**High speed valve actuator: product brief**

**Who and why**
- Laboratories running preparative liquid chromatography send one flow to many vessels, or draw from many. While a valve moves, the pump works against a closed line. A slow valve causes pressure peaks.
- We want a mains-powered bench unit that turns a twelve-port selection valve, to sell from our laboratory catalogue.

**What it must do**
- Join a common line to any one of twelve others, and shut off the rest, at 50 bar.
- Reach a neighbouring port within 60 ms at normal friction.
- Give the valve 3 N m while it turns, so that a sticky seal doesn't stall it.
- Keep its port if power fails.
- Flow path at least 1 mm in bore.
- Work by hand, showing the open port, or by remote control.

**What it fits**
- Flangeless and flanged 1/4-28 flat-bottom fittings on 1/16 inch tube.
- A mains lead with an IEC C13 connector, 230 V; at most 110 W.
- A nine-pin D plug for serial line and contact inputs.

**Limits**
- At most 160 mm wide, 190 mm high and 380 mm long, valve included, fittings not.
- At most 7 kg.
- A person may lean on the valve: 200 N downward must break nothing.

**Surroundings and safety**
- Indoor bench, IP20. Water, methanol and acetonitrile pass through the valve.
- A leak at the valve's seal must come out where the user sees it, away from the electrics.
- Metal that can be touched is earthed.

**Service**
- The user changes worn valve seals from the front with hand tools, without opening the case.

**Business**
- 150 units a year.
- A middle-priced product: cost counts, but after tightness and speed.

**Design reasoning**

**What the sealing face asks for**

Everything starts at the face where a rotor slides on a stator. Twelve passages and a common one have to open there. With passages of 1.2 mm on a circle of 16.5 mm, a land 19.5 mm across is enough. If 50 bar ever gets under the whole land, it pushes with 299 mm² × 5 MPa = 1.5 kN. I press the rotor on with 2 kN. Less its groove and holes the land has about 272 mm², so the contact pressure is 7.4 MPa against the liquid's 5.

That force sets the torque. At a friction factor of 0.10 to 0.15 and a mean radius of 6.5 mm, the seal takes 1.3 to 2 N m. The same friction holds the port when power fails, so I need no brake.

The rotor is PTFE filled with 25 % carbon, since plain PTFE would flow at this pressure. A cup in the stem walls it in. A rigid nut behind it would lose its force with the first wear, so springs must push. A coil spring of 5.5 mm wire, about what 2 kN needs in this bore, is some 27 mm long with five coils even when solid. Six disc springs in series take 10.7 mm. They are pressed 6 × 0.275 = 1.65 mm, which gives 1.2 kN per mm. The rotor may lose 0.5 mm before the contact pressure falls to that of the liquid. An M28 × 1 screw behind the springs sets them: run in until the play is gone, then 1 2/3 turns more. The stack's tolerances then don't matter.

**Thirteen fittings on 53 mm**

With the ports square to a flat face, the fittings would stand parallel and each passage would need a bend to reach the small land. I put the twelve ports on a 35° cone instead. The fittings fan out, and each passage runs straight from its port to the land. The mouths lie on a 42 mm circle, 10.9 mm apart, with twelve M2.5 screws between them. Each screw carries 2000 / 12 = 167 N.

A flat-bottom fitting seals on the port's floor, but a tap can't cut full thread down to a floor. Thread milling would, but on twelve slanted axes it needs a costlier machine. I tap 8.4 mm deep and press in a small turned seat whose face is the floor, 6.5 mm down. The fitting's own force seals the seat's nose below. The seats are PPS-GF40 and the stator is stainless 316, so with the rotor's PTFE all wetted materials suit the three liquids.

**Turning 30° quickly**

At 720° a second a step takes 42 ms, plus one ramp time. The groove and a passage part company 8.4° from each port, so the flow is shut for about 13°, or 18 ms.

A NEMA 23 stepper 76 mm long holds 1.9 N m, so driving directly it would stall on a 2 N m seal. An 86 mm motor could do it, but is heavier, and 30° is not a whole number of its 1.8° steps. Through a 3:1 planetary gearhead the smaller motor makes exactly 50 steps a port at 360 rpm. I estimate 1.1 N m from it at that speed, so 1.1 × 3 × 0.95 = 3.1 N m reach the valve. The gearhead is rated at 12 N m. A seal of 2 N m takes 0.7 N m at the motor and leaves 0.4 N m. To stay within 60 ms each ramp may last 18 ms, which is 2100 rad/s² and about 0.1 N m for a usual rotor of this frame.

Stem and gearhead have their own bearings, so a rigid coupling would make them fight. I use an Oldham slider of phosphor bronze. It floats 0.4 mm each way and lets the valve pull off forwards. Pin and tongue lie 1 mm off the axis, so they go together one way only. Slider, gearhead and the rotor's tabs together lose up to 0.8°, or 0.12 mm at the passages, which a 1.2 mm bore can spare.

A notched disc on the coupling passes two light barriers, one for every port and one for home. Counting motor steps alone would miss a stall. The disc doesn't see the slider's play, which I accept.

**Carrying the valve**

Hung on the front panel, the valve would load thin sheet with its torque and with a leaning hand. Instead a milled aluminium block takes the valve in front and the gearhead behind, in two 38.1 mm pilots bored in one set-up. The drive torque closes within that block. A hand's 200 N at the valve's front face acts 63 mm ahead of it: 12.6 N m. If the rear pair of its M5 screws, 39 mm from the front edge, takes all of that, each pulls 162 N.

On feet under the case the unit would tip under that hand: 200 N × 67 mm = 13 N m against roughly 54 N × 100 mm = 5 N m. So the case stands on two milled aluminium bars, 25 × 10 mm, whose front feet bear on the bench right below the valve's front face. They pass to the left and right of the drain, which stays in view. The left bar's front foot bears some 160 N, 43 mm ahead of the shell: 6.9 N m, or 17 MPa in the bar. Two studs welded to the lower shell hold each bar. If the front one, 44 mm behind the shell's edge, took all of that, it would pull 156 N.

**The case around it**

With the valve in the middle of a 160 mm case, the 30 mm thick supply would leave only some 8 mm beside the gearhead for leads. With the axis 22.5 mm to the left, a 140 mm case leaves 21 mm. The 48 V, 110 W supply and the controller hang on the right wall of a bent tray; the motor driver lies behind the motor.

A moulded case would need tools that 150 units a year don't repay. Two identical bent shells lie on two rails cut from an extruded profile, with a laser-cut panel at each end. The tray hangs between the rails. Valve parts, coupling and slider are turned and, where needed, milled or drilled. Boards are etched and assembled. Motor, gearhead, bearings, springs, supply, driver, switches and connectors are bought.

A two-pole rocker cuts the mains. Four keys and two digits serve the hand. A relay cuts the motor's supply and closes through a resistor, at 48 V / 33 Ω = 1.5 A. The controller's six sockets all differ, so its leads can't be swapped. The front panel's leads let it stand 80 mm ahead, enough to clear a valve that stands out 47 mm. A bent hood keeps that slack off disc and coupling. All vents are in the rear panel, in a low and a high row, so spills on top stay out; the price is poorer cooling, and how hot supply and driver get is still to be worked out.

**Putting together and taking apart**

The valve is built, set and leak-tested by itself; the drive is built separately. They join at the block, which drops into the tray with the electrics already there. Rails, rear panel, front panel and shells follow, the lower shell with its two bars already on.

To change the rotor, the user undoes the twelve screws evenly, as the springs push the stator 1.65 mm, and hooks the rotor out. With the drain tube unscrewed, the ring that holds the stem seal slides out too. The preload screw is less handy: it sits at the valve's back, so resetting it means taking off the front panel and the valve.

**Checking against the brief**

- Twelve ports at 50 bar: 7.4 MPa against 5 on paper; leak test to come.
- 60 ms: 42 ms plus a ramp of up to 18 ms; to be tested.
- 3 N m turning: 3.1 N m by estimate, a thin margin; to be tested, and a stronger motor fitted if it falls short. At that load the ramps may be slower.
- Port kept without power: met, by the seal's friction of at least 1.3 N m, or 0.9 N m once the rotor has lost 0.5 mm.
- Bore: met in the passages, 1.2 mm against 1. Where they meet the groove, play leaves 1.2 − 0.12 = 1.08 mm, from which errors of drilling and stopping are still to be taken; if less than 1 mm is left, the groove must be made wider. Wear makes the rotor's groove shallower: one of 1.2 mm would miss the target after 0.2 mm. So it is 1 + 0.5 = 1.5 mm deep, to last for the 0.5 mm that the rotor may lose; the price is slightly more liquid in it.
- Fittings: met for heads up to 10 mm across, as the mouths are 10.9 mm apart; those of 11 mm and more would touch. Whether they are needed is to be asked of the buyer; if so, the mouths need a larger circle.
- Mains lead and D plug: met, by a C14 inlet and a DE-9 socket.
- Hand and remote control: keys, digits and socket are there; the firmware is still to be written and tested.
- Power: 3 N m at 12.6 rad/s is 38 W, which leaves about 70 W for losses; to be tested. At its full output of 110 W the supply would draw more than that from the mains, so the driver's current must be limited to keep the intake within 110 W.
- Size: met, 141 × 178 × 352 mm against 160 × 190 × 380, bars and jack screws included.
- Mass: 5.9 to 6.3 kg estimated; to be weighed.
- 200 N on the valve: screw forces are small, but the tray's floor may give, and so may the lower shell's front edge, on which the left bar presses with 160 + 156 = 316 N, and the valve has only 0.5 mm round it in the panel; the bending of floor and edge must be worked out before release, then tested. A free-standing unit stays upright: the front feet stand right below the valve's front face, so 200 N there have no arm to tip it, while its weight holds the rear down with roughly 58 N × 166 mm = 9.6 N m.
- IP20: met, vents are 3 mm wide and a 12.5 mm ball must stay out.
- Earthing: leads bond shells and panels, while rails and valve rely on their screws and seats, and the bars under the case on their studs; to be tested. Rails and valve housing are anodised, which insulates: the bare contacts they need aren't in the model yet.
- Leaks: a drain opens under the valve, ahead of the panel; to be tested. The FKM stem seal meets solvent only in a leak, and is replaced after one.
- Seals changed from the front: met, as rotor, drain tube and seal ring all lie ahead of the panel.
- Cost: not costed.

The seats worry me most. Their interference of 0.06 mm is 1.1 % of the diameter, a lot for a stiff, glass-filled plastic. The stress must be worked out, and the interference reduced if the plastic can't bear it. Pressing tests must then show that they don't crack.

design.py (build123d, millimetres) builds the pieces and their assembly, and ends with product, the parts list, where each made piece names the folder of its shop programs. Its other words: bodies: what moves as one, the first standing still; joins: how the copies of a body hold; joints: a tree, each at 0 in the pose drawn; holds_by: the pair that keeps a setting, or hand, or load; stops: copies that meet at the end of a range; couples: gears, screws, belts and cables; cables: drawn only; order: each copy with the way it comes from, and how far; show: about six seconds of the product at work; yearly: how many are made in a year; spec: the ratings, loads, sizes and flows of such a product; drives: what moves each axis; tools: tool points with their payload; unit: two parts of one bought reducer or screw. Part 1 of 3:

FILE: design.py
"""High speed valve actuator: a bench case whose geared stepper turns a twelve-port selection valve."""

import math

from build123d import *


# ---- Case. y = 0 is the front panel's face; places on a panel are (x, height), as seen from outside.
CASE_W, CASE_H, CASE_L = 140, 165, 295
SHELL_T, SHELL_R = 2.28, 8  # sheet, outer radius of the bends
SHELL_GAP = 0.4  # beside the strip, room for the bend's scatter and the powder coat
STRIP_H, STRIP_CROWN = 19, 0.6
PANEL_T, PANEL_GAP, RECESS = 1.9, 0.4, 4
SCREW_X, SCREW_DZ = 64, 19.5  # panel screws from the middle; shell screws stand at the same heights
SHELL_SCREW_Y = CASE_L / 2 - 19
RAIL_H, RAIL_WEB, BOSS_W, BOSS_H, RAIL_R = 50, 3.5, 7.4, 10.5, 1
RAIL_THREAD, RAIL_DRILLED = 7.5, 9.5  # holes for the panel screws
CHASSIS_SCREW_Y = 113  # from the rail's middle
FOOT_D, FOOT_H, FOOT_X, FOOT_Y = 20, 3, 49, (-47, 258)  # the front feet stand right below the valve's front face
BASE_W, BASE_T = 25, 10  # bars between case and feet
BASE_STUD_Y, BASE_STUD_L, BASE_STUD_FLANGE = (40, 230), 10, 5.5
BASE_POCKET_D, BASE_POCKET, BASE_SINK_D, BASE_SINK = 6.5, 1.2, 12, 5  # for the stud's flange, and for nut and socket
MID_Y, MID_Z = CASE_L / 2 - RECESS, FOOT_H + BASE_T + CASE_H / 2
INSIDE_X, INSIDE_Z = CASE_W / 2 - SHELL_T, CASE_H / 2 - SHELL_T
RAIL_SEAT = CASE_L / 2 - RECESS - PANEL_T  # from the rail's middle to the face that a panel lies on

# ---- Front panel
AXIS_X, AXIS_Z, VALVE_HOLE = -22.5, 76, 54
DISPLAY_AT, DISPLAY_W, DISPLAY_H, OPENING_R = (-14.5, 148.3), 24, 14.2, 0.8
WINDOW_PLAY, WINDOW_RIM, WINDOW_RIM_T = 0.25, 3, 1.1
KEY_X, KEY_PITCH, KEY_HOLE = 36.5, 17.3, 15
KEYS_AT = [(KEY_X, DISPLAY_AT[1] - k * KEY_PITCH) for k in range(4)]
ROCKER_AT, ROCKER_CUT_L, ROCKER_CUT_W = (KEY_X, 50.4), 19.2, 13
ROCKER_EASE = 0.2  # on the cut-out's length, in a panel over 1.5 thick
FRONT_EARTH_AT = (20, 78)

# ---- Rear panel
INLET_AT, INLET_CUT_W, INLET_CUT_H, INLET_CUT_R, INLET_SCREWS = (-12, 85), 27.5, 32, 2, 40  # IEC 60320 C14
DSUB_AT, DSUB_CUT_W, DSUB_CUT_H, DSUB_SLANT, DSUB_SCREWS = (25, 122), 20.5, 11.4, 10, 25  # DE-9, mounted from inside
VENT_W, VENT_L, VENT_PITCH = 3, 24, 7
VENT_ROWS = [((0, 155), 15), ((20, 42), 9)]  # middle, count
REAR_EARTH_AT = (-45, 25)

# ---- Valve. Its pieces share one origin: the joint of stator and housing, +z to the front.
VALVE_Y, VALVE_D = -32.5, 53
STATOR_H, STATOR_FACE_D, STATOR_CONE = 14.5, 35.5, 35
PORTS, PORT_R, FIRST_PORT = 12, 21, 105  # the mouths' circle; the angle of port 12
PORT_D, PORT_PITCH, PORT_DEPTH = 6.35, 25.4 / 28, 6.5  # flat-bottom port 1/4-28 UNF, for flangeless or flanged fittings on 1/16 inch tube
# A port's thread is full right down to its floor: it is tapped two pitches deeper, and a pressed seat that fills the tap's run-out is the floor.
PORT_TAPPED, PORT_BORE, PORT_REAMED, PORT_DRILLED = 8.4, 5.5, 10.5, 11
SEAT_GRIP, SEAT_LAND_D, SEAT_NOSE_L = 0.06, 3.5, 1.3  # a fitting's 400 N press its land into the drill's cone with 47 MPa
PASSAGE_D = 1.2  # straight on from each port to the land; the seat round it stops the tube
STATOR_SCREW_R, STATOR_SEAT_D, STATOR_SEAT_Z = 23.25, 4.9, 7
BOSS_D, BOSS_L, LAND_D, LAND_Z = 31, 3, 19.5, -6  # the stator's pilot and sealing land
DOWEL_D, DOWEL_L, DOWEL_R, DOWEL_ANGLES, DOWEL_OUT = 3, 8, 23, (15, 165), 3  # uneven, so it fits one way
DOWEL_HOLE, DOWEL_HOLE_L = 3.1, 4  # in the stator
ROTOR_D, ROTOR_T, ROTOR_PLAY, GROOVE_DEPTH = 21, 5, 0.1, 1.5  # solid behind the whole land; 0.5 of wear leaves the groove 1 deep
TAB_W, TAB_D, TAB_ROOT_R = 5, 27, 1  # 3 N m press the tabs with 6 MPa
TAB_ANGLES = (30, 150, 225, 330)  # no two gaps are alike, so the rotor goes in neither turned nor upside down
CUP_D, CUP_DEPTH, SLOT_FLARE = 27.5, 4.5, 2  # the stem's head walls the rotor in, and passes through the seal
PRY_W, PRY_R, PRY_DEPTH, PRY_ANGLES = 4, 10, 1, (90, 270)  # notches that let a hook under the rotor's rim
SEAL_ID, SEAL_OD, SEAL_W, SEAL_Z, SEAL_SQUEEZE = 28, 35, 4, -18.5, 0.15
TRACK_Z, TRACK_L = -13.5, 7  # where the seal runs on the stem
RING_D, RING_L = 38, 19  # it ends 2 short of the bearing, which the springs move 1.65 with the stator off
PULL_GROOVE_D, PULL_GROOVE_W, PULL_GROOVE_Z = 33, 2, -4  # by it the ring is drawn out with its seal
DRAIN_ANGLE, DRAIN_Z, DRAIN_HOLE = 255, -11, 5.2  # underneath, between two stator screws
DRAIN_RECESS_D, DRAIN_RECESS_L = 8, 4  # the tube's nose stands free in it, to drip or to take a hose
DRAIN_D, DRAIN_BORE, DRAIN_KEY, DRAIN_SOCKET_L = 5, 1.8, 2.5, 2.5
DRAIN_THREAD_D, DRAIN_PITCH, DRAIN_THREAD_L, DRAIN_RELIEF_D, DRAIN_RELIEF_W = 4, 0.5, 3.4, 3.3, 1.3  # M4 x 0.5
BEARING_ID, BEARING_OD, BEARING_W, BEARING_Z, BEARING_SHOULDER_D = 20, 32, 7, -28, 22  # 6804
BEARING_FLOAT = 1  # behind the outer ring, so that only the thrust bearing takes the springs' force
STEM_D, SHOULDER_Z, THRUST_SEAT_L, STEM_END_Z, CENTRE_HOLE_L = 12, -28.5, 4, -75.5, 2.5
THRUST_OD, THRUST_H, THRUST_BALL, THRUST_BALLS = 26, 9, 4.762, 11  # 51101
SPRINGS, SPRING_OD, SPRING_ID, SPRING_T = 6, 25, 12.2, 1.5  # DIN 2093 A 25
SPRING_FREE, SPRING_SQUEEZE = 2.05, 0.275  # pressed by half its cone, it gives 2 kN
SPRING_WASHER_T, CHAMBER_D, CHAMBER_END_Z = 1, 26.5, -53
# The preload screw is run in until the play is gone, then 1 2/3 turns more, and locked: 2 kN, or 7.4 MPa on the land against 5 of the liquid.
# The springs give 1.2 kN a mm; the screw has 2 mm of travel each way, for tolerances and for the rotor's wear
PRELOAD_D, PRELOAD_PITCH, PRELOAD_L, PRELOAD_PILOT_L = 28, 1, 14, 7.5  # M28 x 1
SPANNER_D, SPANNER_L, SPANNER_R, SPANNER_HOLES = 3, 4, 10.5, 4  # for a face pin spanner
LOCK_D, LOCK_L, LOCK_TIP_D, LOCK_TIP_L, LOCK_Z = 3, 4, 1.4, 0.7, -60  # set screw with a brass tip; tight, it lies 1 under the valve's pilot
BUSH_OD, BUSH_L, BUSH_SUNK, BUSH_LIP_D, BUSH_GRIP = 16, 12, 0.5, 14, 0.03  # sold oversize, r6
CROSS_PIN_D, CROSS_PIN_L, CROSS_PIN_Z = 4, 20, -70.5
CROSS_PIN_OFFSET = 1  # pin and tongue lie beside the axis, so stem, slider and coupling go together one way only
FLANGE_D, FLANGE_T, FLANGE_SCREW_R, FLANGE_ANGLES = 69, 6, 30.5, (30, 150, 210, 330)
FLANGE_DOWEL_D, FLANGE_DOWEL_L, FLANGE_DOWEL_OUT, FLANGE_DOWEL_HOLE = 4, 12, 5, 4.1  # it clocks the valve, drain down
HOUSING_L, HOUSING_THREAD, HOUSING_DRILLED = 63.5, 7, 9
RUN_PLAY, PILOT_PLAY = 0.04, 0.03  # off a shaft that runs, off a pilot
GRIP, PIN_GRIP = 0.01, 0.02  # on a bearing's seat, k6; off the hole of a pressed pin
LEAD_IN, EDGE = 0.5, 0.3  # chamfers
REAM_STOCK, REAM_ROOM = 0.2, 1  # a hole to be reamed is drilled so much smaller and deeper
DRILL_POINT = 0.3  # its length, in diameters
STATOR_RIM_H = STATOR_H - (VALVE_D - STATOR_FACE_D) / 2 * math.tan(math.radians(STATOR_CONE))
PORT_Z = STATOR_H - (PORT_R - STATOR_FACE_D / 2) * math.tan(math.radians(STATOR_CONE))
PASSAGE_L = (PORT_Z - LAND_Z) / math.cos(math.radians(STATOR_CONE))  # from a mouth to the land
BORE_R = PORT_R - PASSAGE_L * math.sin(math.radians(STATOR_CONE))  # the passages' circle on the land
ROTOR_Z = LAND_Z - ROTOR_T
SPRING_H = SPRING_FREE - SPRING_SQUEEZE
THRUST_Z = SHOULDER_Z - THRUST_H
PRELOAD_Z = THRUST_Z - SPRINGS * SPRING_H - SPRING_WASHER_T
PRELOAD_CORE_D, PRELOAD_THREAD_Z = PRELOAD_D - 1.08 * PRELOAD_PITCH, CHAMBER_END_Z - 1.5 * PRELOAD_PITCH  # in the housing
DRAIN_L = (VALVE_D - RING_D + PILOT_PLAY) / 2  # from the housing's outside to the ring's
FLANGE_DOWEL_AT = (0, -FLANGE_SCREW_R)

# ---- Drive
MOUNT_Y, MOUNT_W, MOUNT_L, MOUNT_TOP, MOUNT_FOOT = 16, 64, 53, 34, 40  # top and foot from the axis
MOUNT_FRONT_T, MOUNT_REAR_T, MOUNT_BASE_T, MOUNT_CHAMFER, ACCESS_D = 10, 8, 11, 2, 9
MOUNT_SCREWS = [(x, z) for x in (-16, 16) for z in (-16, -39)]
SENSOR_SEAT, SENSOR_SEAT_W, SENSOR_THREAD, SENSOR_DRILLED = 28.5, 36.4, 6, 8  # the board's seat above the axis, and its holes
GUARD_T, GUARD_R, GUARD_PLAY, GUARD_SETBACK = 1.21, 1.5, 0.4, 1  # it stands back from the valve's flange
GUARD_LEFT_END, GUARD_RIGHT_END = 6, -35  # from the axis: the left leg ends inside the chassis's wall, the right one on the mount's foot
GUARD_SCREW_IN, GUARD_HOLE, GUARD_THREAD, GUARD_DRILLED, GUARD_SOCKET_GAP = 5, 3.6, 7, 9, 1.5
NEMA_PITCH, NEMA_PILOT = 47.14, 38.1  # NEMA 23 flange
GEAR_RATIO, GEAR_L, GEAR_FLANGE, GEAR_FLANGE_T, GEAR_D, GEAR_ADAPTER_L, GEAR_THREAD = 3, 60, 60, 12, 57, 22, 10
GEAR_PILOT_H, GEAR_COLLAR_D, GEAR_COLLAR_H, GEAR_SHAFT_L = 3, 17, 5, 25
GEAR_RING_D, GEAR_MESH_Z, GEAR_MESH_W, SUN_HUB_D, SUN_SCREW_Z = 38.4, -25, 10, 24, -47
SHAFT_KEY, SHAFT_KEY_L, SHAFT_KEY_Z, SHAFT_KEYWAY, HUB_KEYWAY = 4, 16, 15, 2.5, 1.8  # DIN 6885 on a shaft of 12
MOTOR_S, MOTOR_L, MOTOR_FRONT, MOTOR_REAR, MOTOR_CORNER, MOTOR_PILOT_H = 56.4, 76, 5, 14, 4, 1.6
MOTOR_SHAFT_D, MOTOR_SHAFT_L, MOTOR_FLAT, MOTOR_FLAT_L = 8, 21, 3.5, 15
MOTOR_WIRE, MOTOR_WIRE_L, MOTOR_WIRE_Z = 1.5, 12, 0.6 * MOTOR_REAR - MOTOR_L
HUB_D, HUB_L, NOSE_D, NOSE_L, HUB_SLOT_W, HUB_SLOT_DEPTH = 34, 18, 22, 1, 6, 5  # the coupling; its nose centres the code disc
# Stem and gearhead have bearings of their own, so an Oldham slider joins them: it floats 0.4 each way, where their axes miss by 0.2 at most.
# Its two slides are greased, and leave the rotor 0.2 degrees of play each way
SLIDER_D, SLIDER_BORE, SLIDER_L, SLIDER_END_PLAY = 21, 12.8, 13, 0.2
SLOT_W, SLOT_L = CROSS_PIN_D + RUN_PLAY, 8  # in the slider, for the cross pin
TONGUE_W, TONGUE_D, TONGUE_H = HUB_SLOT_W - RUN_PLAY, 30, 4.5
DISC_D, DISC_T, NOTCH_W, NOTCH_R, HOME_NOTCH_R = 50, 0.46, 1, 22, 19
DISC_SCREW_R, DISC_SCREW_ANGLES, DISC_THREAD, DISC_DRILLED = 14, (60, 170, 300), 7, 9  # uneven, so it fits one way
FLANGE_Z = VALVE_Y - MOUNT_Y  # the valve flange's back
GEAR_Y = MOUNT_Y + MOUNT_L
MOTOR_Y = GEAR_Y + GEAR_L
HUB_Y = GEAR_Y - GEAR_COLLAR_H - HUB_L
KEY_TOP = STEM_D / 2 - SHAFT_KEYWAY + SHAFT_KEY

# ---- Chassis and what it carries
CHASSIS_T, CHASSIS_R, CHASSIS_END_Y, CHASSIS_CORNER = 3.04, 4, 278, 5
LEFT_WALL_Z, RIGHT_WALL_Z = 86, 168
SUPPLY_AT, SUPPLY_L, SUPPLY_W, SUPPLY_H, SUPPLY_HOLES = (179.5, 103.5), 129, 97, 30, (105, 77)
SUPPLY_STEP, SUPPLY_WAYS, SUPPLY_PITCH, SUPPLY_BLOCK_H, SUPPLY_THREAD = 17, 7, 9.5, 17, 2
SUPPLY_SCREW_HOLE, SUPPLY_SCREW_L, SUPPLY_WASHER_D, SUPPLY_WASHER_T = 3.6, 5, 6, 0.4  # the screws stop 0.4 short of the 2 that the supply's maker allows
SUPPLY_REST_Y = 40  # from its middle to the two standoffs on which it stands, so that its weight isn't on the screws
WALL_WINDOWS, WALL_WINDOW_R = [((62, 124), 46, 46), ((SUPPLY_AT[0], 114), 70, 36)], 5  # middle (y, z), length, height
DRIVER_AT, DRIVER_W, DRIVER_L, DRIVER_H, DRIVER_PLATE, DRIVER_HOLES = (-20, 243), 62, 66, 21, 3, (44, 58)
DRIVER_LEDGE_Y, DRIVER_LEDGE_H = -19, 6
DRIVER_SOCKETS = {"driver motor": ("VH4", -16), "driver supply": ("VH2", 2), "driver signal": ("XH4", 18)}  # kind, x on the ledge
CLIP_D, CLIP_T, CLIP_W, CLIP_ARM = 6, 1.2, 10, 11
MAINS_X, SIGNAL_X = 44, 16  # the two cable runs along the floor
CLIPS_AT = [(MAINS_X, 104, 180), (MAINS_X, 195, 180), (SIGNAL_X, 150, 0)]  # x, y, the way to its screw
CLIP_SCREWS = [(x + CLIP_ARM * math.cos(math.radians(a)), y) for x, y, a in CLIPS_AT]
MAINS_EARTH_AT, FRONT_BOND_AT, UNDER_BOND_AT = (22, 268), (23, 70), (-22, 170)  # earth studs in the floor
WALL_BOND_AT = (266, 159)  # and in the right wall
SHELL_EARTH_AT = (-22, 106)  # inside the shell's roof, from its middle
WALL_X, FLOOR_Z = INSIDE_X - BOSS_W, AXIS_Z - MOUNT_FOOT  # the walls' outside, the floor's top

# ---- Boards and their fittings
BOARD_T, BOARD_R, BOARD_HOLE, POWER_PIN_HOLE = 1.6, 2, 3.2, 1.7
CONTROLLER_AT, CONTROLLER_S, CONTROLLER_HOLES, STANDOFF_L = (62, 124), 80, 70, 10
# No two of the controller's sockets are alike, so its leads can't be swapped; the supply's middle way and the driver's last stay empty
CONTROLLER_SOCKETS = {"supply": ("VH3", -30, 16, -90), "motor": ("VH2", -30, -14, -90), "driver": ("XH5", -15.25, -34, 180),
                      "sensor": ("XH4", 14, -34, 180), "front": ("IDC10", 28, 8, 90), "remote": ("XH6", 0, 34, 0)}  # kind, x, y, angle
FRONT_BOARD = [(-38, 118), (18, 118), (18, 84), (54, 84), (54, 165), (-38, 165)]
FRONT_BOARD_HOLES = [(-33, 160), (-33, 123), (49.5, 139.5), (49.5, 105), (23.5, 105)]
FRONT_BOARD_HOLE = 3.7  # wide, so that the keys are centred in their openings before the screws are tightened
FRONT_SOCKET_AT = (10, CONTROLLER_AT[1] + CONTROLLER_SOCKETS["front"][2])
SENSOR_W, SENSOR_L, SENSOR_SOCKET_AT = 36, 52, (-11, 8.5)
SENSOR_HOLES = [(13, -22), (-13, 22)]
BARRIER_L, BARRIER_W, BARRIER_H, BARRIER_GAP, BARRIER_FLOOR, BARRIER_BEAM = 13, 6.4, 10.8, 5, 2.6, 8.2
BARRIERS_AT = [((SENSOR_SEAT - BARRIER_BEAM) * math.tan(math.radians(a)), HUB_Y - DISC_T / 2 - MOUNT_Y - MOUNT_L / 2)
               for a in (0, 360 / PORTS)]  # home, port
# length, width and height of the socket, height with the plug in, pins along, rows, pitch
CONNECTORS = {"VH2": (7.9, 8.5, 9, 16.5, 2, 1, 3.96), "VH3": (11.8, 8.5, 9, 16.5, 3, 1, 3.96), "VH4": (15.8, 8.5, 9, 16.5, 4, 1, 3.96),
              "XH4": (12.4, 5.8, 7, 9.8, 4, 1, 2.5), "XH5": (14.9, 5.8, 7, 9.8, 5, 1, 2.5), "XH6": (17.4, 5.8, 7, 9.8, 6, 1, 2.5),
              "IDC10": (20.3, 8.9, 9, 13, 5, 2, 2.54)}
KEY_ANGLE = {"IDC10": 180}  # a box header has its key toward -y, the others toward +y
SOCKET_WALL, SOCKET_FLOOR, SOCKET_PIN, CONTACT_GAP = 0.8, 2, 0.64, 0.6
DIGIT_W, DIGIT_H, DIGIT_T, SEGMENT_L, SEGMENT_W = 12.6, 19, 9, 5.6, 1.1
DIGITS_AT = [(DISPLAY_AT[0] + side * 6.35, DISPLAY_AT[1]) for side in (-1, 1)]

# ---- Keys and rocker
KEY_S, KEY_H, KEY_TRAVEL = 14.4, 12.2, 0.8
CAP_W, CAP_H, CAP_CROWN = 12.4, 6.2, 0.9
CAP_FOOT_Z, CAP_FOOT_T, CAP_FOOT_H = 5, 1, 8.4
LAMP_W, LAMP_H, LAMP_T, LAMP_Y = 8.2, 3.2, 4, 5
ROCKER_L, ROCKER_W, ROCKER_RIM, PADDLE_L, PADDLE_W, ROCKER_TILT = 21, 15, 1.5, 12.6, 9.2, 10
ROCKER_DEPTH, ROCKER_TAB_L, ROCKER_TABS = 12.5, 7.5, (8, 6.4)

# ---- Fasteners
PITCH = {2.5: 0.45, 3: 0.5, 4: 0.7, 5: 0.8}
CLEAR = {2.5: 2.9, 3: 3.4, 4: 4.5, 5: 5.5}
CAP_HEAD = {2.5: (4.5, 2), 3: (5.5, 2.5), 4: (7, 3), 5: (8.5, 4)}  # ISO 4762: head, key
SUNK_HEAD = {3: (6.72, 2), 4: (8.96, 2.5)}  # ISO 10642: head, key
CASE_SCREW_HEAD, CASE_SCREW_L, CASE_SCREW_DOME = 5.6, 8, 0.7  # M3, ISO 7046 and ISO 7047
CLINCH = {3: (6.3, 1.5, 4.2), 4: (7.9, 2, 5.4)}  # body, its height, shank
STUD_FLANGE_T, SPACER_L = 0.8, 10
EARTH_STUD_D, EARTH_STUD_L, EARTH_WASHER_T, NUT_WASHER_T, NUT_H = 4, 12, 0.8, 1, 3.2
LUG_T, LUG_L, LUG_WIRE_Z = 0.8, 17, 1.7
BLADE_W, BLADE_T, BLADE_L, BLADE_Z, BLADE_FOOT = 6.3, 0.8, 9, 3.4, 8  # flat tab to DIN 46244
RECEPTACLE_L, RECEPTACLE_W, RECEPTACLE_H, RECEPTACLE_X = 20, 9.4, 4.4, 5

UP, DOWN = (Align.CENTER, Align.CENTER, Align.MIN), (Align.CENTER, Align.CENTER, Align.MAX)


# ======================================================================== features that several pieces share

def polar(radius, angles):
    return [(radius * math.cos(math.radians(a)), radius * math.sin(math.radians(a))) for a in angles]


def turned(angles):
    return [Rot(0, 0, a) for a in angles]


def corners(along, across, at=(0, 0)):
    return [(at[0] + i * along / 2, at[1] + j * across / 2) for i in (-1, 1) for j in (-1, 1)]


def flat_hole(d, depth):
    Cylinder(d / 2, depth, align=DOWN, mode=Mode.SUBTRACT)


def drilled_hole(d, depth):
    """A blind hole that ends in the drill's point."""
    flat_hole(d, depth)
    with Locations((0, 0, -depth)):
        Cone(0, d / 2, DRILL_POINT * d, align=DOWN, mode=Mode.SUBTRACT)


def tapped_hole(d, thread, drilled):
    flat_hole(d, thread)
    drilled_hole(d - PITCH[d], drilled)


def reamed_hole(d, reamed):
    flat_hole(d, reamed)
    drilled_hole(d - REAM_STOCK, reamed + REAM_ROOM)


def sunk_hole(d, head, depth):
    flat_hole(d, depth)
    Cone(d / 2, head / 2, (head - d) / 2, align=DOWN, mode=Mode.SUBTRACT)


def half_section(points):
    """The section of a turned piece, from (radius, z) points."""
    with BuildSketch(Plane.XZ) as section:
        Polygon(*points, align=None)
    return section.sketch


def hexagon(flats, z=0):
    with BuildSketch(Plane.XY.offset(z)) as section:
        RegularPolygon(flats / 2, 6, major_radius=False)
    return section.sketch


def d_outline(width, height, z=0):
    """The rounded trapezium of a D connector, its wide side up."""
    with BuildSketch(Plane.XY.offset(z)) as section:
        Trapezoid(width, height, 90 - DSUB_SLANT, rotation=180)
        fillet(section.vertices(), 2)
    return section.sketch


# ======================================================================== case

def make_shell():
    """Upper and lower shell; the origin is the middle of the case."""
    with BuildPart() as shell:
        with BuildSketch(Plane.XZ):
            RectangleRounded(CASE_W, CASE_H, SHELL_R)
            RectangleRounded(2 * INSIDE_X, 2 * INSIDE_Z, SHELL_R - SHELL_T, mode=Mode.SUBTRACT)
        extrude(amount=CASE_L / 2, both=True)
        split(bisect_by=Plane.XY.offset(STRIP_H / 2 + SHELL_GAP))
        with Locations(*[Location((side * CASE_W / 2, y, SCREW_DZ), (0, side * 90, 0))
                         for side in (-1, 1) for y in (-SHELL_SCREW_Y, SHELL_SCREW_Y)]):
            sunk_hole(CLEAR[3], CASE_SCREW_HEAD, SHELL_T)
    return shell.part


def rail_section():
    """The extruded profile; x = 0 is the face that the shells lie on."""
    with BuildSketch() as section:
        Rectangle(RAIL_WEB, RAIL_H, align=(Align.MAX, Align.CENTER))
        with GridLocations(0, RAIL_H - BOSS_H, 1, 2):
            Rectangle(BOSS_W, BOSS_H, align=(Align.MAX, Align.CENTER))
        fillet(section.vertices().filter_by(lambda v: v.X < 0 and (v.X < -RAIL_WEB - RAIL_R or abs(v.Y) < RAIL_H / 2 - RAIL_R)), RAIL_R)
        with BuildLine():
            Polyline((SHELL_T, STRIP_H / 2), (0, STRIP_H / 2), (0, -STRIP_H / 2), (SHELL_T, -STRIP_H / 2))
            ThreePointArc((SHELL_T, -STRIP_H / 2), (SHELL_T + STRIP_CROWN, 0), (SHELL_T, STRIP_H / 2))
        make_face()
    return section.sketch


def make_side_rail():
    with BuildPart() as rail:
        extrude(Plane.XZ * rail_section(), amount=CASE_L / 2, both=True)
        with GridLocations(0, CASE_L, 1, 2):  # rebates for the panels; the strip runs on
            Box(2 * BOSS_W, CASE_L - 2 * RAIL_SEAT, 2 * RAIL_H, align=(Align.MAX, Align.CENTER, Align.CENTER), mode=Mode.SUBTRACT)
        with Locations(*[Location((SCREW_X - INSIDE_X, end * RAIL_SEAT, z), (-end * 90, 0, 0))
                         for end in (-1, 1) for z in (-SCREW_DZ, SCREW_DZ)]):
            tapped_hole(3, RAIL_THREAD, RAIL_DRILLED)
        with Locations(*[Location((0, y, z), (0, 90, 0)) for y, z in corners(2 * SHELL_SCREW_Y, 2 * SCREW_DZ)]):
            flat_hole(3, BOSS_W)
        with Locations(*[Location((0, y, -SCREW_DZ), (0, 90, 0)) for y in (-CHASSIS_SCREW_Y, CHASSIS_SCREW_Y)]):
            sunk_hole(CLEAR[4], SUNK_HEAD[4][0], BOSS_W)
    return rail.part


def panel_outline():
    with BuildSketch() as outline:
        with Locations((0, MID_Z)):
            RectangleRounded(2 * (INSIDE_X - PANEL_GAP), 2 * (INSIDE_Z - PANEL_GAP), SHELL_R - SHELL_T - PANEL_GAP)
    return outline.sketch


PANEL_SCREWS = corners(2 * SCREW_X, 2 * SCREW_DZ, (0, MID_Z))


def make_front_panel():
    with BuildPart() as panel:
        with BuildSketch():
            add(panel_outline())
            with Locations((AXIS_X, AXIS_Z)):
                Circle(VALVE_HOLE / 2, mode=Mode.SUBTRACT)
            with Locations(DISPLAY_AT):
                RectangleRounded(DISPLAY_W, DISPLAY_H, OPENING_R, mode=Mode.SUBTRACT)
            with Locations(*KEYS_AT):
                RectangleRounded(KEY_HOLE, KEY_HOLE, OPENING_R, mode=Mode.SUBTRACT)
            with Locations(ROCKER_AT):
                Rectangle(ROCKER_CUT_W, ROCKER_CUT_L + ROCKER_EASE, mode=Mode.SUBTRACT)
        extrude(amount=-PANEL_T)
        with Locations(*PANEL_SCREWS):
            sunk_hole(CLEAR[3], CASE_SCREW_HEAD, PANEL_T)
    return panel.part


def make_rear_panel():
    with BuildPart() as panel:
        with BuildSketch():
            add(panel_outline())
            with Locations(INLET_AT):
                RectangleRounded(INLET_CUT_W, INLET_CUT_H, INLET_CUT_R, mode=Mode.SUBTRACT)
                with GridLocations(INLET_SCREWS, 0, 2, 1):
                    Circle(CLINCH[3][2] / 2, mode=Mode.SUBTRACT)
            with Locations(DSUB_AT):
                add(d_outline(DSUB_CUT_W, DSUB_CUT_H), mode=Mode.SUBTRACT)
                with GridLocations(DSUB_SCREWS, 0, 2, 1):
                    Circle(BOARD_HOLE / 2, mode=Mode.SUBTRACT)
            for middle, count in VENT_ROWS:
                with Locations(middle), GridLocations(VENT_PITCH, 0, count, 1):
                    SlotOverall(VENT_L, VENT_W, rotation=90, mode=Mode.SUBTRACT)
        extrude(amount=-PANEL_T)
        with Locations(*PANEL_SCREWS):
            sunk_hole(CLEAR[3], CASE_SCREW_HEAD, PANEL_T)
    return panel.part


def make_window():
    """The pane fills the opening flush; its rim is bonded to the panel's back, at z = 0."""
    with BuildPart() as window:
        with BuildSketch():
            RectangleRounded(DISPLAY_W - 2 * WINDOW_PLAY, DISPLAY_H - 2 * WINDOW_PLAY, OPENING_R)
        extrude(amount=PANEL_T)
        with BuildSketch():
            RectangleRounded(DISPLAY_W + 2 * WINDOW_RIM, DISPLAY_H + 2 * WINDOW_RIM, WINDOW_RIM)
        extrude(amount=-WINDOW_RIM_T)
    return window.part


def make_base_bar():
    """Carries the case and reaches ahead of it; z = 0 lies on the shell, and y is the product's own."""
    front, rear = FOOT_Y
    with BuildPart() as bar:
        with BuildSketch():
            with Locations((0, (front + rear) / 2)):
                SlotCenterToCenter(rear - front, BASE_W, rotation=90)
        extrude(amount=-BASE_T)
        chamfer(bar.edges().filter_by(Plane.XY), LEAD_IN)
        with Locations(*[(0, y, 0) for y in BASE_STUD_Y]):
            flat_hole(BASE_POCKET_D, BASE_POCKET)
            flat_hole(CLEAR[4], BASE_T)
        with Locations(*[Location((0, y, -BASE_T), (180, 0, 0)) for y in BASE_STUD_Y]):
            flat_hole(BASE_SINK_D, BASE_SINK)
    return bar.part


FLOOR_HOLES = [*[(AXIS_X + x, MOUNT_Y - z, CLEAR[5]) for x, z in MOUNT_SCREWS],
               *[(x, y, CLINCH[3][2]) for x, y in corners(*DRIVER_HOLES, DRIVER_AT)],
               *[(x, y, CLINCH[4][2]) for x, y in CLIP_SCREWS],
               *[(x, y, EARTH_STUD_D) for x, y in (MAINS_EARTH_AT, FRONT_BOND_AT, UNDER_BOND_AT)]]  # x, y, diameter
RAIL_NUTS = [(MID_Y + y, MID_Z - SCREW_DZ) for y in (-CHASSIS_SCREW_Y, CHASSIS_SCREW_Y)]
SUPPLY_RESTS = [(SUPPLY_AT[0] + side * SUPPLY_REST_Y, SUPPLY_AT[1] - (SUPPLY_W + CLINCH[3][2]) / 2) for side in (-1, 1)]
STANDOFFS = [*corners(CONTROLLER_HOLES, CONTROLLER_HOLES, CONTROLLER_AT), *SUPPLY_RESTS]
LEFT_WALL_HOLES = [(y, z, CLINCH[4][2]) for y, z in RAIL_NUTS]  # y, z, diameter
RIGHT_WALL_HOLES = [*LEFT_WALL_HOLES, (*WALL_BOND_AT, EARTH_STUD_D), *[(y, z, SUPPLY_SCREW_HOLE) for y, z in corners(*SUPPLY_HOLES, SUPPLY_AT)],
                    *[(y, z, CLINCH[3][2]) for y, z in STANDOFFS]]


def make_chassis():
    """A tray that hangs between the rails, drawn in the product's own frame."""
    with BuildPart() as chassis:
        with BuildSketch(Plane.XZ.offset(-MOUNT_Y)) as section:
            inner_x, under_z = WALL_X - CHASSIS_T, FLOOR_Z - CHASSIS_T
            Polygon((-WALL_X, LEFT_WALL_Z), (-WALL_X, under_z), (WALL_X, under_z), (WALL_X, RIGHT_WALL_Z),
                    (inner_x, RIGHT_WALL_Z), (inner_x, FLOOR_Z), (-inner_x, FLOOR_Z), (-inner_x, LEFT_WALL_Z), align=None)
            for level, radius in ((FLOOR_Z, CHASSIS_R), (under_z, CHASSIS_R + CHASSIS_T)):
                fillet(section.vertices().filter_by(lambda v: math.isclose(v.Y, level)), radius)
        extrude(amount=MOUNT_Y - CHASSIS_END_Y)
        fillet(chassis.edges().filter_by(Axis.X).filter_by(lambda e: e.center().Z > AXIS_Z), CHASSIS_CORNER)
        with BuildSketch(Plane.XY.offset(FLOOR_Z)):
            for x, y, d in FLOOR_HOLES:
                with Locations((x, y)):
                    Circle(d / 2)
        extrude(amount=-CHASSIS_T, mode=Mode.SUBTRACT)
        for side, holes, windows in ((-1, LEFT_WALL_HOLES, []), (1, RIGHT_WALL_HOLES, WALL_WINDOWS)):
            with BuildSketch(Plane.YZ.offset(side * WALL_X)):
                for y, z, d in holes:
                    with Locations((y, z)):
                        Circle(d / 2)
                for middle, length, height in windows:
                    with Locations(middle):
                        RectangleRounded(length, height, WALL_WINDOW_R)
            extrude(amount=-side * CHASSIS_T, mode=Mode.SUBTRACT)
    return chassis.part


# ======================================================================== valve

PORT_ANGLES = [FIRST_PORT - k * 360 / PORTS for k in range(PORTS)]
PORT_PLACES = [Rot(0, 0, a) * Location((PORT_R, 0, PORT_Z), (0, STATOR_CONE, 0)) for a in PORT_ANGLES]
ALL_PORTS = [*PORT_PLACES, Pos(0, 0, STATOR_H)]  # and the common one
STATOR_SCREWS = polar(STATOR_SCREW_R, [a + 180 / PORTS for a in PORT_ANGLES])
STATOR_FRONT = [(STATOR_FACE_D / 2, STATOR_H), (VALVE_D / 2 - EDGE, STATOR_RIM_H + EDGE * math.tan(math.radians(STATOR_CONE))),
                (VALVE_D / 2, STATOR_RIM_H - EDGE)]  # face, cone, and the broken edge of the rim
STATOR_BACK = [(LAND_D / 2, LAND_Z), ((BOSS_D - PILOT_PLAY) / 2, -BOSS_L), ((BOSS_D - PILOT_PLAY) / 2, 0),
               (VALVE_D / 2 - EDGE, 0), (VALVE_D / 2, EDGE)]


def make_stator():
    with BuildPart() as stator:
        revolve(half_section([(0, LAND_Z), *STATOR_BACK, *STATOR_FRONT[::-1], (0, STATOR_H)]), Axis.Z)
        with Locations(*ALL_PORTS):
            flat_hole(PORT_D, PORT_TAPPED)
            flat_hole(PORT_BORE, PORT_REAMED)
            drilled_hole(PORT_BORE - REAM_STOCK, PORT_DRILLED)
            flat_hole(PASSAGE_D, PASSAGE_L + PASSAGE_D)
        with Locations(*[(x, y, STATOR_H) for x, y in STATOR_SCREWS]):
            flat_hole(STATOR_SEAT_D, STATOR_H - STATOR_SEAT_Z)
            flat_hole(CLEAR[2.5], STATOR_H)
        with Locations(*[Location((x, y, 0), (180, 0, 0)) for x, y in polar(DOWEL_R, DOWEL_ANGLES)]):
            drilled_hole(DOWEL_HOLE, DOWEL_HOLE_L)
    return stator.part


SEAT_D = PORT_BORE + SEAT_GRIP
SEAT_TIP_Z, SEAT_LAND_Z = (PORT_DEPTH - PORT_DRILLED - DRILL_POINT * (PORT_BORE - REAM_STOCK - d) for d in (PASSAGE_D, SEAT_LAND_D))
SEAT_NOSE = [(PASSAGE_D / 2, SEAT_TIP_Z), (SEAT_LAND_D / 2, SEAT_LAND_Z), (SEAT_D / 2, SEAT_LAND_Z + SEAT_NOSE_L)]  # land, lead-in
SEAT_TOP = [(SEAT_D / 2 - EDGE, 0), (SEAT_D / 2, -EDGE)]


def make_port_seat():
    """The flat floor of a port, at z = 0. The fitting that seals on it also seals its nose in the stator, right round the passage."""
    with BuildPart() as seat:
        revolve(half_section([*SEAT_NOSE, *SEAT_TOP[::-1], (PASSAGE_D / 2, 0)]), Axis.Z)
    return seat.part


HOUSING_FRONT = [(VALVE_D / 2 - EDGE, 0), (VALVE_D / 2, -EDGE), (VALVE_D / 2, FLANGE_Z + FLANGE_T),
                 (FLANGE_D / 2 - EDGE, FLANGE_Z + FLANGE_T), (FLANGE_D / 2, FLANGE_Z + FLANGE_T - EDGE)]
HOUSING_BACK = [((NEMA_PILOT - PILOT_PLAY) / 2 - 2 * LEAD_IN, -HOUSING_L), ((NEMA_PILOT - PILOT_PLAY) / 2, 2 * LEAD_IN - HOUSING_L),
                ((NEMA_PILOT - PILOT_PLAY) / 2, FLANGE_Z), (FLANGE_D / 2 - EDGE, FLANGE_Z), (FLANGE_D / 2, FLANGE_Z + EDGE)]
HOUSING_STEPS = [(RING_D, 0), (BEARING_OD, -RING_L), (CHAMBER_D, BEARING_Z - BEARING_FLOAT)]  # each bore, and where it begins
HOUSING_THREAD_BORE = [(PRELOAD_D / 2 + EDGE, -HOUSING_L), (PRELOAD_D / 2, EDGE - HOUSING_L), (PRELOAD_D / 2, PRELOAD_THREAD_Z),
                       (PRELOAD_CORE_D / 2, PRELOAD_THREAD_Z), (PRELOAD_CORE_D / 2, CHAMBER_END_Z),
                       (CHAMBER_D / 2, CHAMBER_END_Z + LEAD_IN)]  # from the back
DRAIN = Rot(0, 0, DRAIN_ANGLE) * Location((VALVE_D / 2, 0, DRAIN_Z), (0, 90, 0))  # on the housing's outside, +z outward
LOCK = Location((PRELOAD_D / 2, 0, LOCK_Z), (0, 90, 0))  # on the preload screw's thread, +z outward
LOCK_WALL = (NEMA_PILOT - PRELOAD_D) / 2


def stepped_bore(steps, end):
    """The section of bores that narrow from the front, each with its lead-in."""
    points = []
    for (d, start), stop in zip(steps, [z for _, z in steps[1:]] + [end]):
        points += [(d / 2 + LEAD_IN, start), (d / 2, start - LEAD_IN), (d / 2, stop)]
    return points


HOUSING_BORE = stepped_bore(HOUSING_STEPS, CHAMBER_END_Z + LEAD_IN)


def make_valve_housing():
    with BuildPart() as housing:
        revolve(half_section([*HOUSING_BORE[:-1], *HOUSING_THREAD_BORE[::-1], *HOUSING_BACK, *HOUSING_FRONT[::-1]]), Axis.Z)
        with Locations(*STATOR_SCREWS):
            tapped_hole(2.5, HOUSING_THREAD, HOUSING_DRILLED)
        with Locations(*polar(DOWEL_R, DOWEL_ANGLES)):
            reamed_hole(DOWEL_D - PIN_GRIP, DOWEL_L - DOWEL_OUT)
        with Locations(*[(x, y, FLANGE_Z + FLANGE_T) for x, y in polar(FLANGE_SCREW_R, FLANGE_ANGLES)]):
            flat_hole(CLEAR[4], FLANGE_T)
        with Locations((*FLANGE_DOWEL_AT, FLANGE_Z + FLANGE_T)):
            flat_hole(FLANGE_DOWEL_HOLE, FLANGE_T)
        with Locations(DRAIN):
            drilled_hole(DRAIN_RECESS_D, DRAIN_RECESS_L)
            flat_hole(DRAIN_HOLE, VALVE_D / 2)
        with Locations(LOCK * Pos(0, 0, LOCK_WALL)):
            flat_hole(LOCK_D, PRELOAD_D / 2)
    return housing.part


PRELOAD_OUTSIDE = [((CHAMBER_D - PILOT_PLAY) / 2 - LEAD_IN, 0), ((CHAMBER_D - PILOT_PLAY) / 2, -LEAD_IN),
                   ((CHAMBER_D - PILOT_PLAY) / 2, -PRELOAD_PILOT_L),
                   (PRELOAD_D / 2, -PRELOAD_PILOT_L - 0.7 * PRELOAD_PITCH), (PRELOAD_D / 2, 0.7 * PRELOAD_PITCH - PRELOAD_L),
                   (PRELOAD_D / 2 - 0.7 * PRELOAD_PITCH, -PRELOAD_L)]  # from the front: pilot, thread
PRELOAD_BORE = stepped_bore([(BUSH_OD, 0), (BUSH_LIP_D, -BUSH_SUNK - BUSH_L)], -PRELOAD_L)
SPANNER_AT = polar(SPANNER_R, [k * 360 / SPANNER_HOLES for k in range(SPANNER_HOLES)])


def make_preload_screw():
    """Sets the springs' force and carries the stem's bush; z = 0 is the face that the spring washer lies on."""
    with BuildPart() as screw:
        revolve(half_section([*PRELOAD_BORE, *PRELOAD_OUTSIDE[::-1]]), Axis.Z)
        with Locations(*[Location((x, y, -PRELOAD_L), (180, 0, 0)) for x, y in SPANNER_AT]):
            drilled_hole(SPANNER_D, SPANNER_L)
    return screw.part


RING_BORE = [(SEAL_OD / 2 + EDGE, -RING_L), (SEAL_OD / 2, LEAD_IN - RING_L), (SEAL_OD / 2, SEAL_Z + SEAL_W), (BOSS_D / 2, SEAL_Z + SEAL_W),
             (BOSS_D / 2, -LEAD_IN), (BOSS_D / 2 + LEAD_IN, 0)]  # from the back
RING_OUTSIDE = [((RING_D - PILOT_PLAY) / 2 - LEAD_IN, -RING_L), ((RING_D - PILOT_PLAY) / 2, LEAD_IN - RING_L),
                ((RING_D - PILOT_PLAY) / 2, -EDGE), ((RING_D - PILOT_PLAY) / 2 - EDGE, 0)]


def make_spacer_ring():
    """Centres the stator, lines the leak chamber and holds the stem seal; with the drain tube out, it slides off over the stem's head."""
    with BuildPart() as ring:
        revolve(half_section([*RING_BORE, *RING_OUTSIDE[::-1]]), Axis.Z)
        with Locations((0, 0, PULL_GROOVE_Z)):
            flat_hole(PULL_GROOVE_D, PULL_GROOVE_W)
        with Locations(DRAIN):
            flat_hole(DRAIN_THREAD_D, VALVE_D / 2)
    return ring.part


DRAIN_TIP = [(DRAIN_THREAD_D / 2 - EDGE, -DRAIN_L - DRAIN_THREAD_L), (DRAIN_THREAD_D / 2, EDGE - DRAIN_L - DRAIN_THREAD_L),
             (DRAIN_THREAD_D / 2, -DRAIN_L), (DRAIN_D / 2, -DRAIN_L)]
DRAIN_NOSE = [(DRAIN_D / 2 - EDGE, 0), (DRAIN_D / 2, -EDGE)]


def make_drain_tube():
    """A hollow screw that goes into the spacer ring with PTFE tape; z = 0 is its nose."""
    with BuildPart() as tube:
        revolve(half_section([(0, DRAIN_TIP[0][1]), *DRAIN_TIP, *DRAIN_NOSE[::-1], (0, 0)]), Axis.Z)
        with Locations((0, 0, -DRAIN_L)):  # thread relief
            flat_hole(DRAIN_D, DRAIN_RELIEF_W)
            Cylinder(DRAIN_RELIEF_D / 2, DRAIN_RELIEF_W, align=DOWN)
        flat_hole(DRAIN_BORE, DRAIN_L + DRAIN_THREAD_L)
        drilled_hole(DRAIN_KEY, DRAIN_SOCKET_L + REAM_ROOM)
        extrude(hexagon(DRAIN_KEY), amount=-DRAIN_SOCKET_L, mode=Mode.SUBTRACT)
    return tube.part


def make_rotor():
    """Its groove joins the common port to one of the twelve, and four tabs on its rim drive it; z = 0 is its back.

    The sealing face is fine-turned and lapped to Ra 0.2, on spare rotors too.
    """
    with BuildPart() as rotor:
        with BuildSketch() as outline:
            Circle((ROTOR_D - ROTOR_PLAY) / 2)
            with Locations(*turned(TAB_ANGLES)):
                Rectangle(TAB_D, TAB_W - RUN_PLAY, align=(Align.MIN, Align.CENTER))
            Circle(TAB_D / 2, mode=Mode.INTERSECT)
            fillet(outline.vertices().filter_by(lambda v: math.hypot(v.X, v.Y) < ROTOR_D / 2 and abs(v.Y) > EDGE), TAB_ROOT_R)
        extrude(amount=ROTOR_T)
        with BuildSketch(Plane.XY.offset(ROTOR_T)):
            with Locations(*polar(BORE_R / 2, [FIRST_PORT])):
                SlotCenterToCenter(BORE_R, PASSAGE_D, rotation=FIRST_PORT)
        extrude(amount=-GROOVE_DEPTH, mode=Mode.SUBTRACT)
    return rotor.part


STEM_CUP = [(ROTOR_D / 2 + EDGE, ROTOR_Z + CUP_DEPTH), (ROTOR_D / 2, ROTOR_Z + CUP_DEPTH - EDGE), (ROTOR_D / 2, ROTOR_Z)]
STEM_HEAD = [(CUP_D / 2 - EDGE, ROTOR_Z + CUP_DEPTH), (CUP_D / 2, ROTOR_Z + CUP_DEPTH - EDGE), (CUP_D / 2, TRACK_Z + 2 * LEAD_IN)]
STEM_SHANK = [((STEM_D - RUN_PLAY) / 2 - LEAD_IN, STEM_END_Z), ((STEM_D - RUN_PLAY) / 2, STEM_END_Z + LEAD_IN),
              ((STEM_D - RUN_PLAY) / 2, SHOULDER_Z - THRUST_SEAT_L - LEAD_IN), ((STEM_D + GRIP) / 2, SHOULDER_Z - THRUST_SEAT_L),
              ((STEM_D + GRIP) / 2, SHOULDER_Z), (BEARING_ID / 2 - EDGE, SHOULDER_Z), ((BEARING_ID + GRIP) / 2, SHOULDER_Z + EDGE),
              ((BEARING_ID + GRIP) / 2, BEARING_Z + BEARING_W), (BEARING_SHOULDER_D / 2, BEARING_Z + BEARING_W),
              (BEARING_SHOULDER_D / 2, TRACK_Z - TRACK_L), (SEAL_ID / 2 - EDGE, TRACK_Z - TRACK_L), (SEAL_ID / 2, TRACK_Z - TRACK_L + EDGE),
              (SEAL_ID / 2, TRACK_Z)]  # from the tail: bush journal, thrust seat, bearing seat, seal track
TAB_FLANK = [(SEAL_ID / 2, TAB_W / 2), (ROTOR_D / 2 + LEAD_IN, TAB_W / 2),
             (ROTOR_D / 2 + LEAD_IN - SLOT_FLARE, TAB_W / 2 + SLOT_FLARE)]  # of a slot along +x; the flare clears the tab's root
CROSS_PIN = Location((CROSS_PIN_OFFSET, 0, CROSS_PIN_Z), (-90, 0, 0))


def make_stem():
    with BuildPart() as stem:
        centre_hole = [(0, STEM_END_Z + CENTRE_HOLE_L), (CENTRE_HOLE_L * math.tan(math.radians(30)), STEM_END_Z)]
        revolve(half_section([*centre_hole, *STEM_SHANK, *STEM_HEAD[::-1], *STEM_CUP, (0, ROTOR_Z)]), Axis.Z)
        with BuildSketch(Plane.XY.offset(ROTOR_Z)):  # slots for the rotor's tabs
            with Locations(*turned(TAB_ANGLES)):
                Polygon(*TAB_FLANK, *[(x, -y) for x, y in TAB_FLANK[::-1]], align=None)
        extrude(amount=CUP_DEPTH, mode=Mode.SUBTRACT)
        with BuildSketch(Plane.XY.offset(ROTOR_Z - PRY_DEPTH)):  # pry notches
            with Locations(*turned(PRY_ANGLES)), Locations((PRY_R + CUP_D / 2, 0)):
                SlotOverall(CUP_D, PRY_W)
        extrude(amount=CUP_DEPTH + PRY_DEPTH, mode=Mode.SUBTRACT)
        with Locations(CROSS_PIN * Pos(0, 0, STEM_D / 2)):
            flat_hole(CROSS_PIN_D - PIN_GRIP, STEM_D)
    return stem.part


def make_stem_seal():
    """Lip seal; its open side faces the rotor."""
    inner, outer = SEAL_ID / 2 - SEAL_SQUEEZE, SEAL_OD / 2 + SEAL_SQUEEZE
    with BuildPart() as seal:
        revolve(half_section([(inner + 0.5, 0), (outer, 0), (outer, SEAL_W), (outer - 1, SEAL_W), (outer - 1, 1.5), (inner + 1.3, 1.5),
                              (inner + 0.8, SEAL_W - 0.5), (inner, SEAL_W - 0.5), (inner, SEAL_W - 1.5)]), Axis.Z)
    return seal.part


def make_ring(bore, outside, width, edge=0):
    """Bearing ring, bush or washer, standing on z = 0."""
    with BuildPart() as ring:
        with BuildSketch():
            Circle(outside / 2)
            Circle(bore / 2, mode=Mode.SUBTRACT)
        extrude(amount=width)
        if edge:
            chamfer(ring.edges().filter_by(GeomType.CIRCLE), edge)
    return ring.part


def make_thrust_washer(bore, outside):
    with BuildPart() as washer:
        add(make_ring(bore, outside, (THRUST_H - 0.55 * THRUST_BALL) / 2))
        fillet(washer.edges().filter_by(GeomType.CIRCLE).group_by(Axis.Z)[0], EDGE)
        with Locations((0, 0, THRUST_H / 2 + 0.02 * THRUST_BALL - 0.02)):
            Torus((STEM_D + THRUST_OD) / 4, 0.52 * THRUST_BALL, mode=Mode.SUBTRACT)
    return washer.part


def make_thrust_race():
    """The shaft washer with its balls and their cage."""
    track = (STEM_D + THRUST_OD) / 4
    with BuildPart() as race:
        with Locations((0, 0, THRUST_H / 2)):
            Cylinder(track + 0.58 * THRUST_BALL, 0.35 * THRUST_BALL)
            Cylinder(track - 0.58 * THRUST_BALL, THRUST_H, mode=Mode.SUBTRACT)
            with PolarLocations(track, THRUST_BALLS):
                Sphere(THRUST_BALL / 2)
        add(make_thrust_washer(STEM_D, THRUST_OD - 0.2))
    return race.part


def make_disc_spring():
    """Drawn as fitted, about its middle; the inner edge is on top."""
    low, high = -SPRING_H / 2, SPRING_H / 2
    with BuildPart() as spring:
        revolve(half_section([(SPRING_OD / 2, low), (SPRING_OD / 2, low + SPRING_T), (SPRING_ID / 2, high), (SPRING_ID / 2, high - SPRING_T)]), Axis.Z)
    return spring.part


# ======================================================================== drive

NEMA_HOLES = corners(NEMA_PITCH, NEMA_PITCH)

GUARD_SCREWS = [Location((MOUNT_W / 2, 0, -GUARD_SETBACK - z), (0, 90, 0)) for z in (GUARD_SCREW_IN, MOUNT_L - GUARD_SCREW_IN)]  # on the mount's side


def make_drive_mount():
    """The origin is on the axis in the valve's seat, +z to the front, +y up."""
    with BuildPart() as mount:
        with BuildSketch() as outline:
            with Locations((0, -MOUNT_FOOT)):
                Rectangle(MOUNT_W, MOUNT_FOOT + MOUNT_TOP, align=(Align.CENTER, Align.MIN))
            chamfer(outline.vertices(), MOUNT_CHAMFER)  # clears the bends of chassis and guard
            with Locations((0, SENSOR_SEAT)):
                Rectangle(SENSOR_SEAT_W, MOUNT_TOP, align=(Align.CENTER, Align.MIN), mode=Mode.SUBTRACT)
        extrude(amount=-MOUNT_L)
        with Locations((0, MOUNT_BASE_T - MOUNT_FOOT, -MOUNT_FRONT_T)):  # room for coupling and code disc
            Box(MOUNT_W, MOUNT_FOOT + MOUNT_TOP, MOUNT_L - MOUNT_FRONT_T - MOUNT_REAR_T,
                align=(Align.CENTER, Align.MIN, Align.MAX), mode=Mode.SUBTRACT)
        with Locations((0, 0, 0), Location((0, 0, -MOUNT_L), (180, 0, 0))):  # pilots of valve and gearhead
            sunk_hole(NEMA_PILOT, NEMA_PILOT + 2 * LEAD_IN, MOUNT_FRONT_T)
        with Locations(*polar(FLANGE_SCREW_R, FLANGE_ANGLES)):
            flat_hole(4, MOUNT_FRONT_T)
        with Locations(FLANGE_DOWEL_AT):
            reamed_hole(FLANGE_DOWEL_D - PIN_GRIP, FLANGE_DOWEL_L - FLANGE_DOWEL_OUT)
        with Locations(*NEMA_HOLES):  # the gearhead's screws and their driver pass through the front wall
            flat_hole(ACCESS_D, MOUNT_FRONT_T)
            flat_hole(CLEAR[5], MOUNT_L)
        with Locations(*[Location((x, SENSOR_SEAT, -MOUNT_L / 2 - y), (-90, 0, 0)) for x, y in SENSOR_HOLES]):
            tapped_hole(3, SENSOR_THREAD, SENSOR_DRILLED)
        with Locations(*[Location((x, -MOUNT_FOOT, z), (90, 0, 0)) for x, z in MOUNT_SCREWS]):
            flat_hole(5, MOUNT_BASE_T)
        with Locations(*GUARD_SCREWS):
            tapped_hole(3, GUARD_THREAD, GUARD_DRILLED)
    return mount.part


GUARD_LEFT, GUARD_RIGHT = -MOUNT_W / 2 - GUARD_PLAY, MOUNT_W / 2  # the legs' inside
GUARD_WINDOW_AT = (SENSOR_SOCKET_AT[0], -MOUNT_L / 2 - SENSOR_SOCKET_AT[1])  # x, z
GUARD_WINDOW_L, GUARD_WINDOW_W = (size + 2 * GUARD_SOCKET_GAP for size in CONNECTORS["XH4"][:2])


def make_disc_guard():
    """A hood over the mount's gap, which keeps the leads' slack off code disc and coupling; it has the mount's origin."""
    with BuildPart() as guard:
        with BuildSketch(Plane.XY.offset(-GUARD_SETBACK)) as section:
            left, right, roof = GUARD_LEFT - GUARD_T, GUARD_RIGHT + GUARD_T, MOUNT_TOP + GUARD_T
            Polygon((left, GUARD_LEFT_END), (GUARD_LEFT, GUARD_LEFT_END), (GUARD_LEFT, MOUNT_TOP), (GUARD_RIGHT, MOUNT_TOP),
                    (GUARD_RIGHT, GUARD_RIGHT_END), (right, GUARD_RIGHT_END), (right, roof), (left, roof), align=None)
            for level, radius in ((MOUNT_TOP, GUARD_R), (roof, GUARD_R + GUARD_T)):
                fillet(section.vertices().filter_by(lambda v: math.isclose(v.Y, level)), radius)
        extrude(amount=-MOUNT_L)
        fillet(guard.edges().filter_by(Axis.X).filter_by(lambda e: e.center().Y < MOUNT_TOP - GUARD_R - GUARD_T), CHASSIS_CORNER)
        with BuildSketch(Plane.XZ.offset(-MOUNT_TOP)):  # for the sensor's plug; the board shuts it from below
            with Locations(GUARD_WINDOW_AT):
                RectangleRounded(GUARD_WINDOW_W, GUARD_WINDOW_L, GUARD_SOCKET_GAP)
        extrude(amount=-GUARD_T, mode=Mode.SUBTRACT)
        with Locations(*[place * Pos(0, 0, GUARD_T) for place in GUARD_SCREWS]):
            flat_hole(GUARD_HOLE, GUARD_T)
    return guard.part


COUPLING_FRONT = [(NOSE_D / 2 - EDGE, NOSE_L), (NOSE_D / 2, NOSE_L - EDGE), (NOSE_D / 2, 0), (HUB_D / 2 - EDGE, 0), (HUB_D / 2, -EDGE)]
COUPLING_BACK = [(HUB_D / 2 - LEAD_IN, -HUB_L), (HUB_D / 2, LEAD_IN - HUB_L)]
COUPLING_BORE = [*stepped_bore([(STEM_D, NOSE_L)], LEAD_IN - HUB_L), (STEM_D / 2 + LEAD_IN, -HUB_L)]


def make_coupling():
    """Keyed to the gearhead's shaft; the slot across its face takes the slider's tongue. z = 0 is the code disc's seat."""
    with BuildPart() as coupling:
        revolve(half_section([*COUPLING_BORE, *COUPLING_BACK, *COUPLING_FRONT[::-1]]), Axis.Z)
        with Locations((0, 0, NOSE_L)):
            Box(STEM_D / 2 + HUB_KEYWAY, SHAFT_KEY, NOSE_L + HUB_L, align=(Align.MIN, Align.CENTER, Align.MAX), mode=Mode.SUBTRACT)
        with Locations((-CROSS_PIN_OFFSET, 0, NOSE_L)):
            Box(HUB_SLOT_W, 2 * HUB_D, NOSE_L + HUB_SLOT_DEPTH, align=DOWN, mode=Mode.SUBTRACT)
        with Locations(*polar(DISC_SCREW_R, DISC_SCREW_ANGLES)):
            tapped_hole(3, DISC_THREAD, DISC_DRILLED)
        with Locations(Location((HUB_D / 2, 0, -HUB_L / 2), (0, 90, 0))):
            flat_hole(4, HUB_D / 2)
    return coupling.part


SLIDER_OUTSIDE = [(SLIDER_D / 2 - LEAD_IN, SLIDER_L), (SLIDER_D / 2, SLIDER_L - LEAD_IN), (SLIDER_D / 2, -SLIDER_END_PLAY),
                  (TONGUE_D / 2, -SLIDER_END_PLAY), (TONGUE_D / 2, -TONGUE_H)]  # from the front: ring, the tongue's ends
SLIDER_INSIDE = stepped_bore([(SLIDER_BORE, SLIDER_L)], -TONGUE_H)
TONGUE_ROOT_Z = NOSE_L + SLIDER_END_PLAY


def make_coupling_slider():
    """Its slot takes the stem's cross pin, and its tongue runs square to that in the coupling; z = 0 is the code disc's seat.

    The tongue's ends reach under the code disc, which keeps the slider in when the valve is pulled off.
    """
    with BuildPart() as slider:
        revolve(half_section([*SLIDER_INSIDE, *SLIDER_OUTSIDE[::-1]]), Axis.Z)
        with BuildSketch(Plane.XZ):  # all that lies beside the tongue
            with Locations((-CROSS_PIN_OFFSET, TONGUE_ROOT_Z)):
                Rectangle(2 * TONGUE_D, TONGUE_ROOT_Z + TONGUE_H, align=(Align.CENTER, Align.MAX))
                tongue = Rectangle(TONGUE_W, TONGUE_ROOT_Z + TONGUE_H, align=(Align.CENTER, Align.MAX), mode=Mode.SUBTRACT)
            with Locations(*tongue.vertices().group_by(Axis.Y)[0]):
                RegularPolygon(LEAD_IN, 4)  # lead-in
        extrude(amount=TONGUE_D, both=True, mode=Mode.SUBTRACT)
        with BuildSketch(Plane.YZ):
            with Locations((-CROSS_PIN_OFFSET, SLIDER_L)):
                Rectangle(SLOT_W, 2 * SLOT_L)
                RegularPolygon(SLOT_W / 2 + LEAD_IN, 4)  # lead-in
        extrude(amount=SLIDER_D, both=True, mode=Mode.SUBTRACT)
    return slider.part
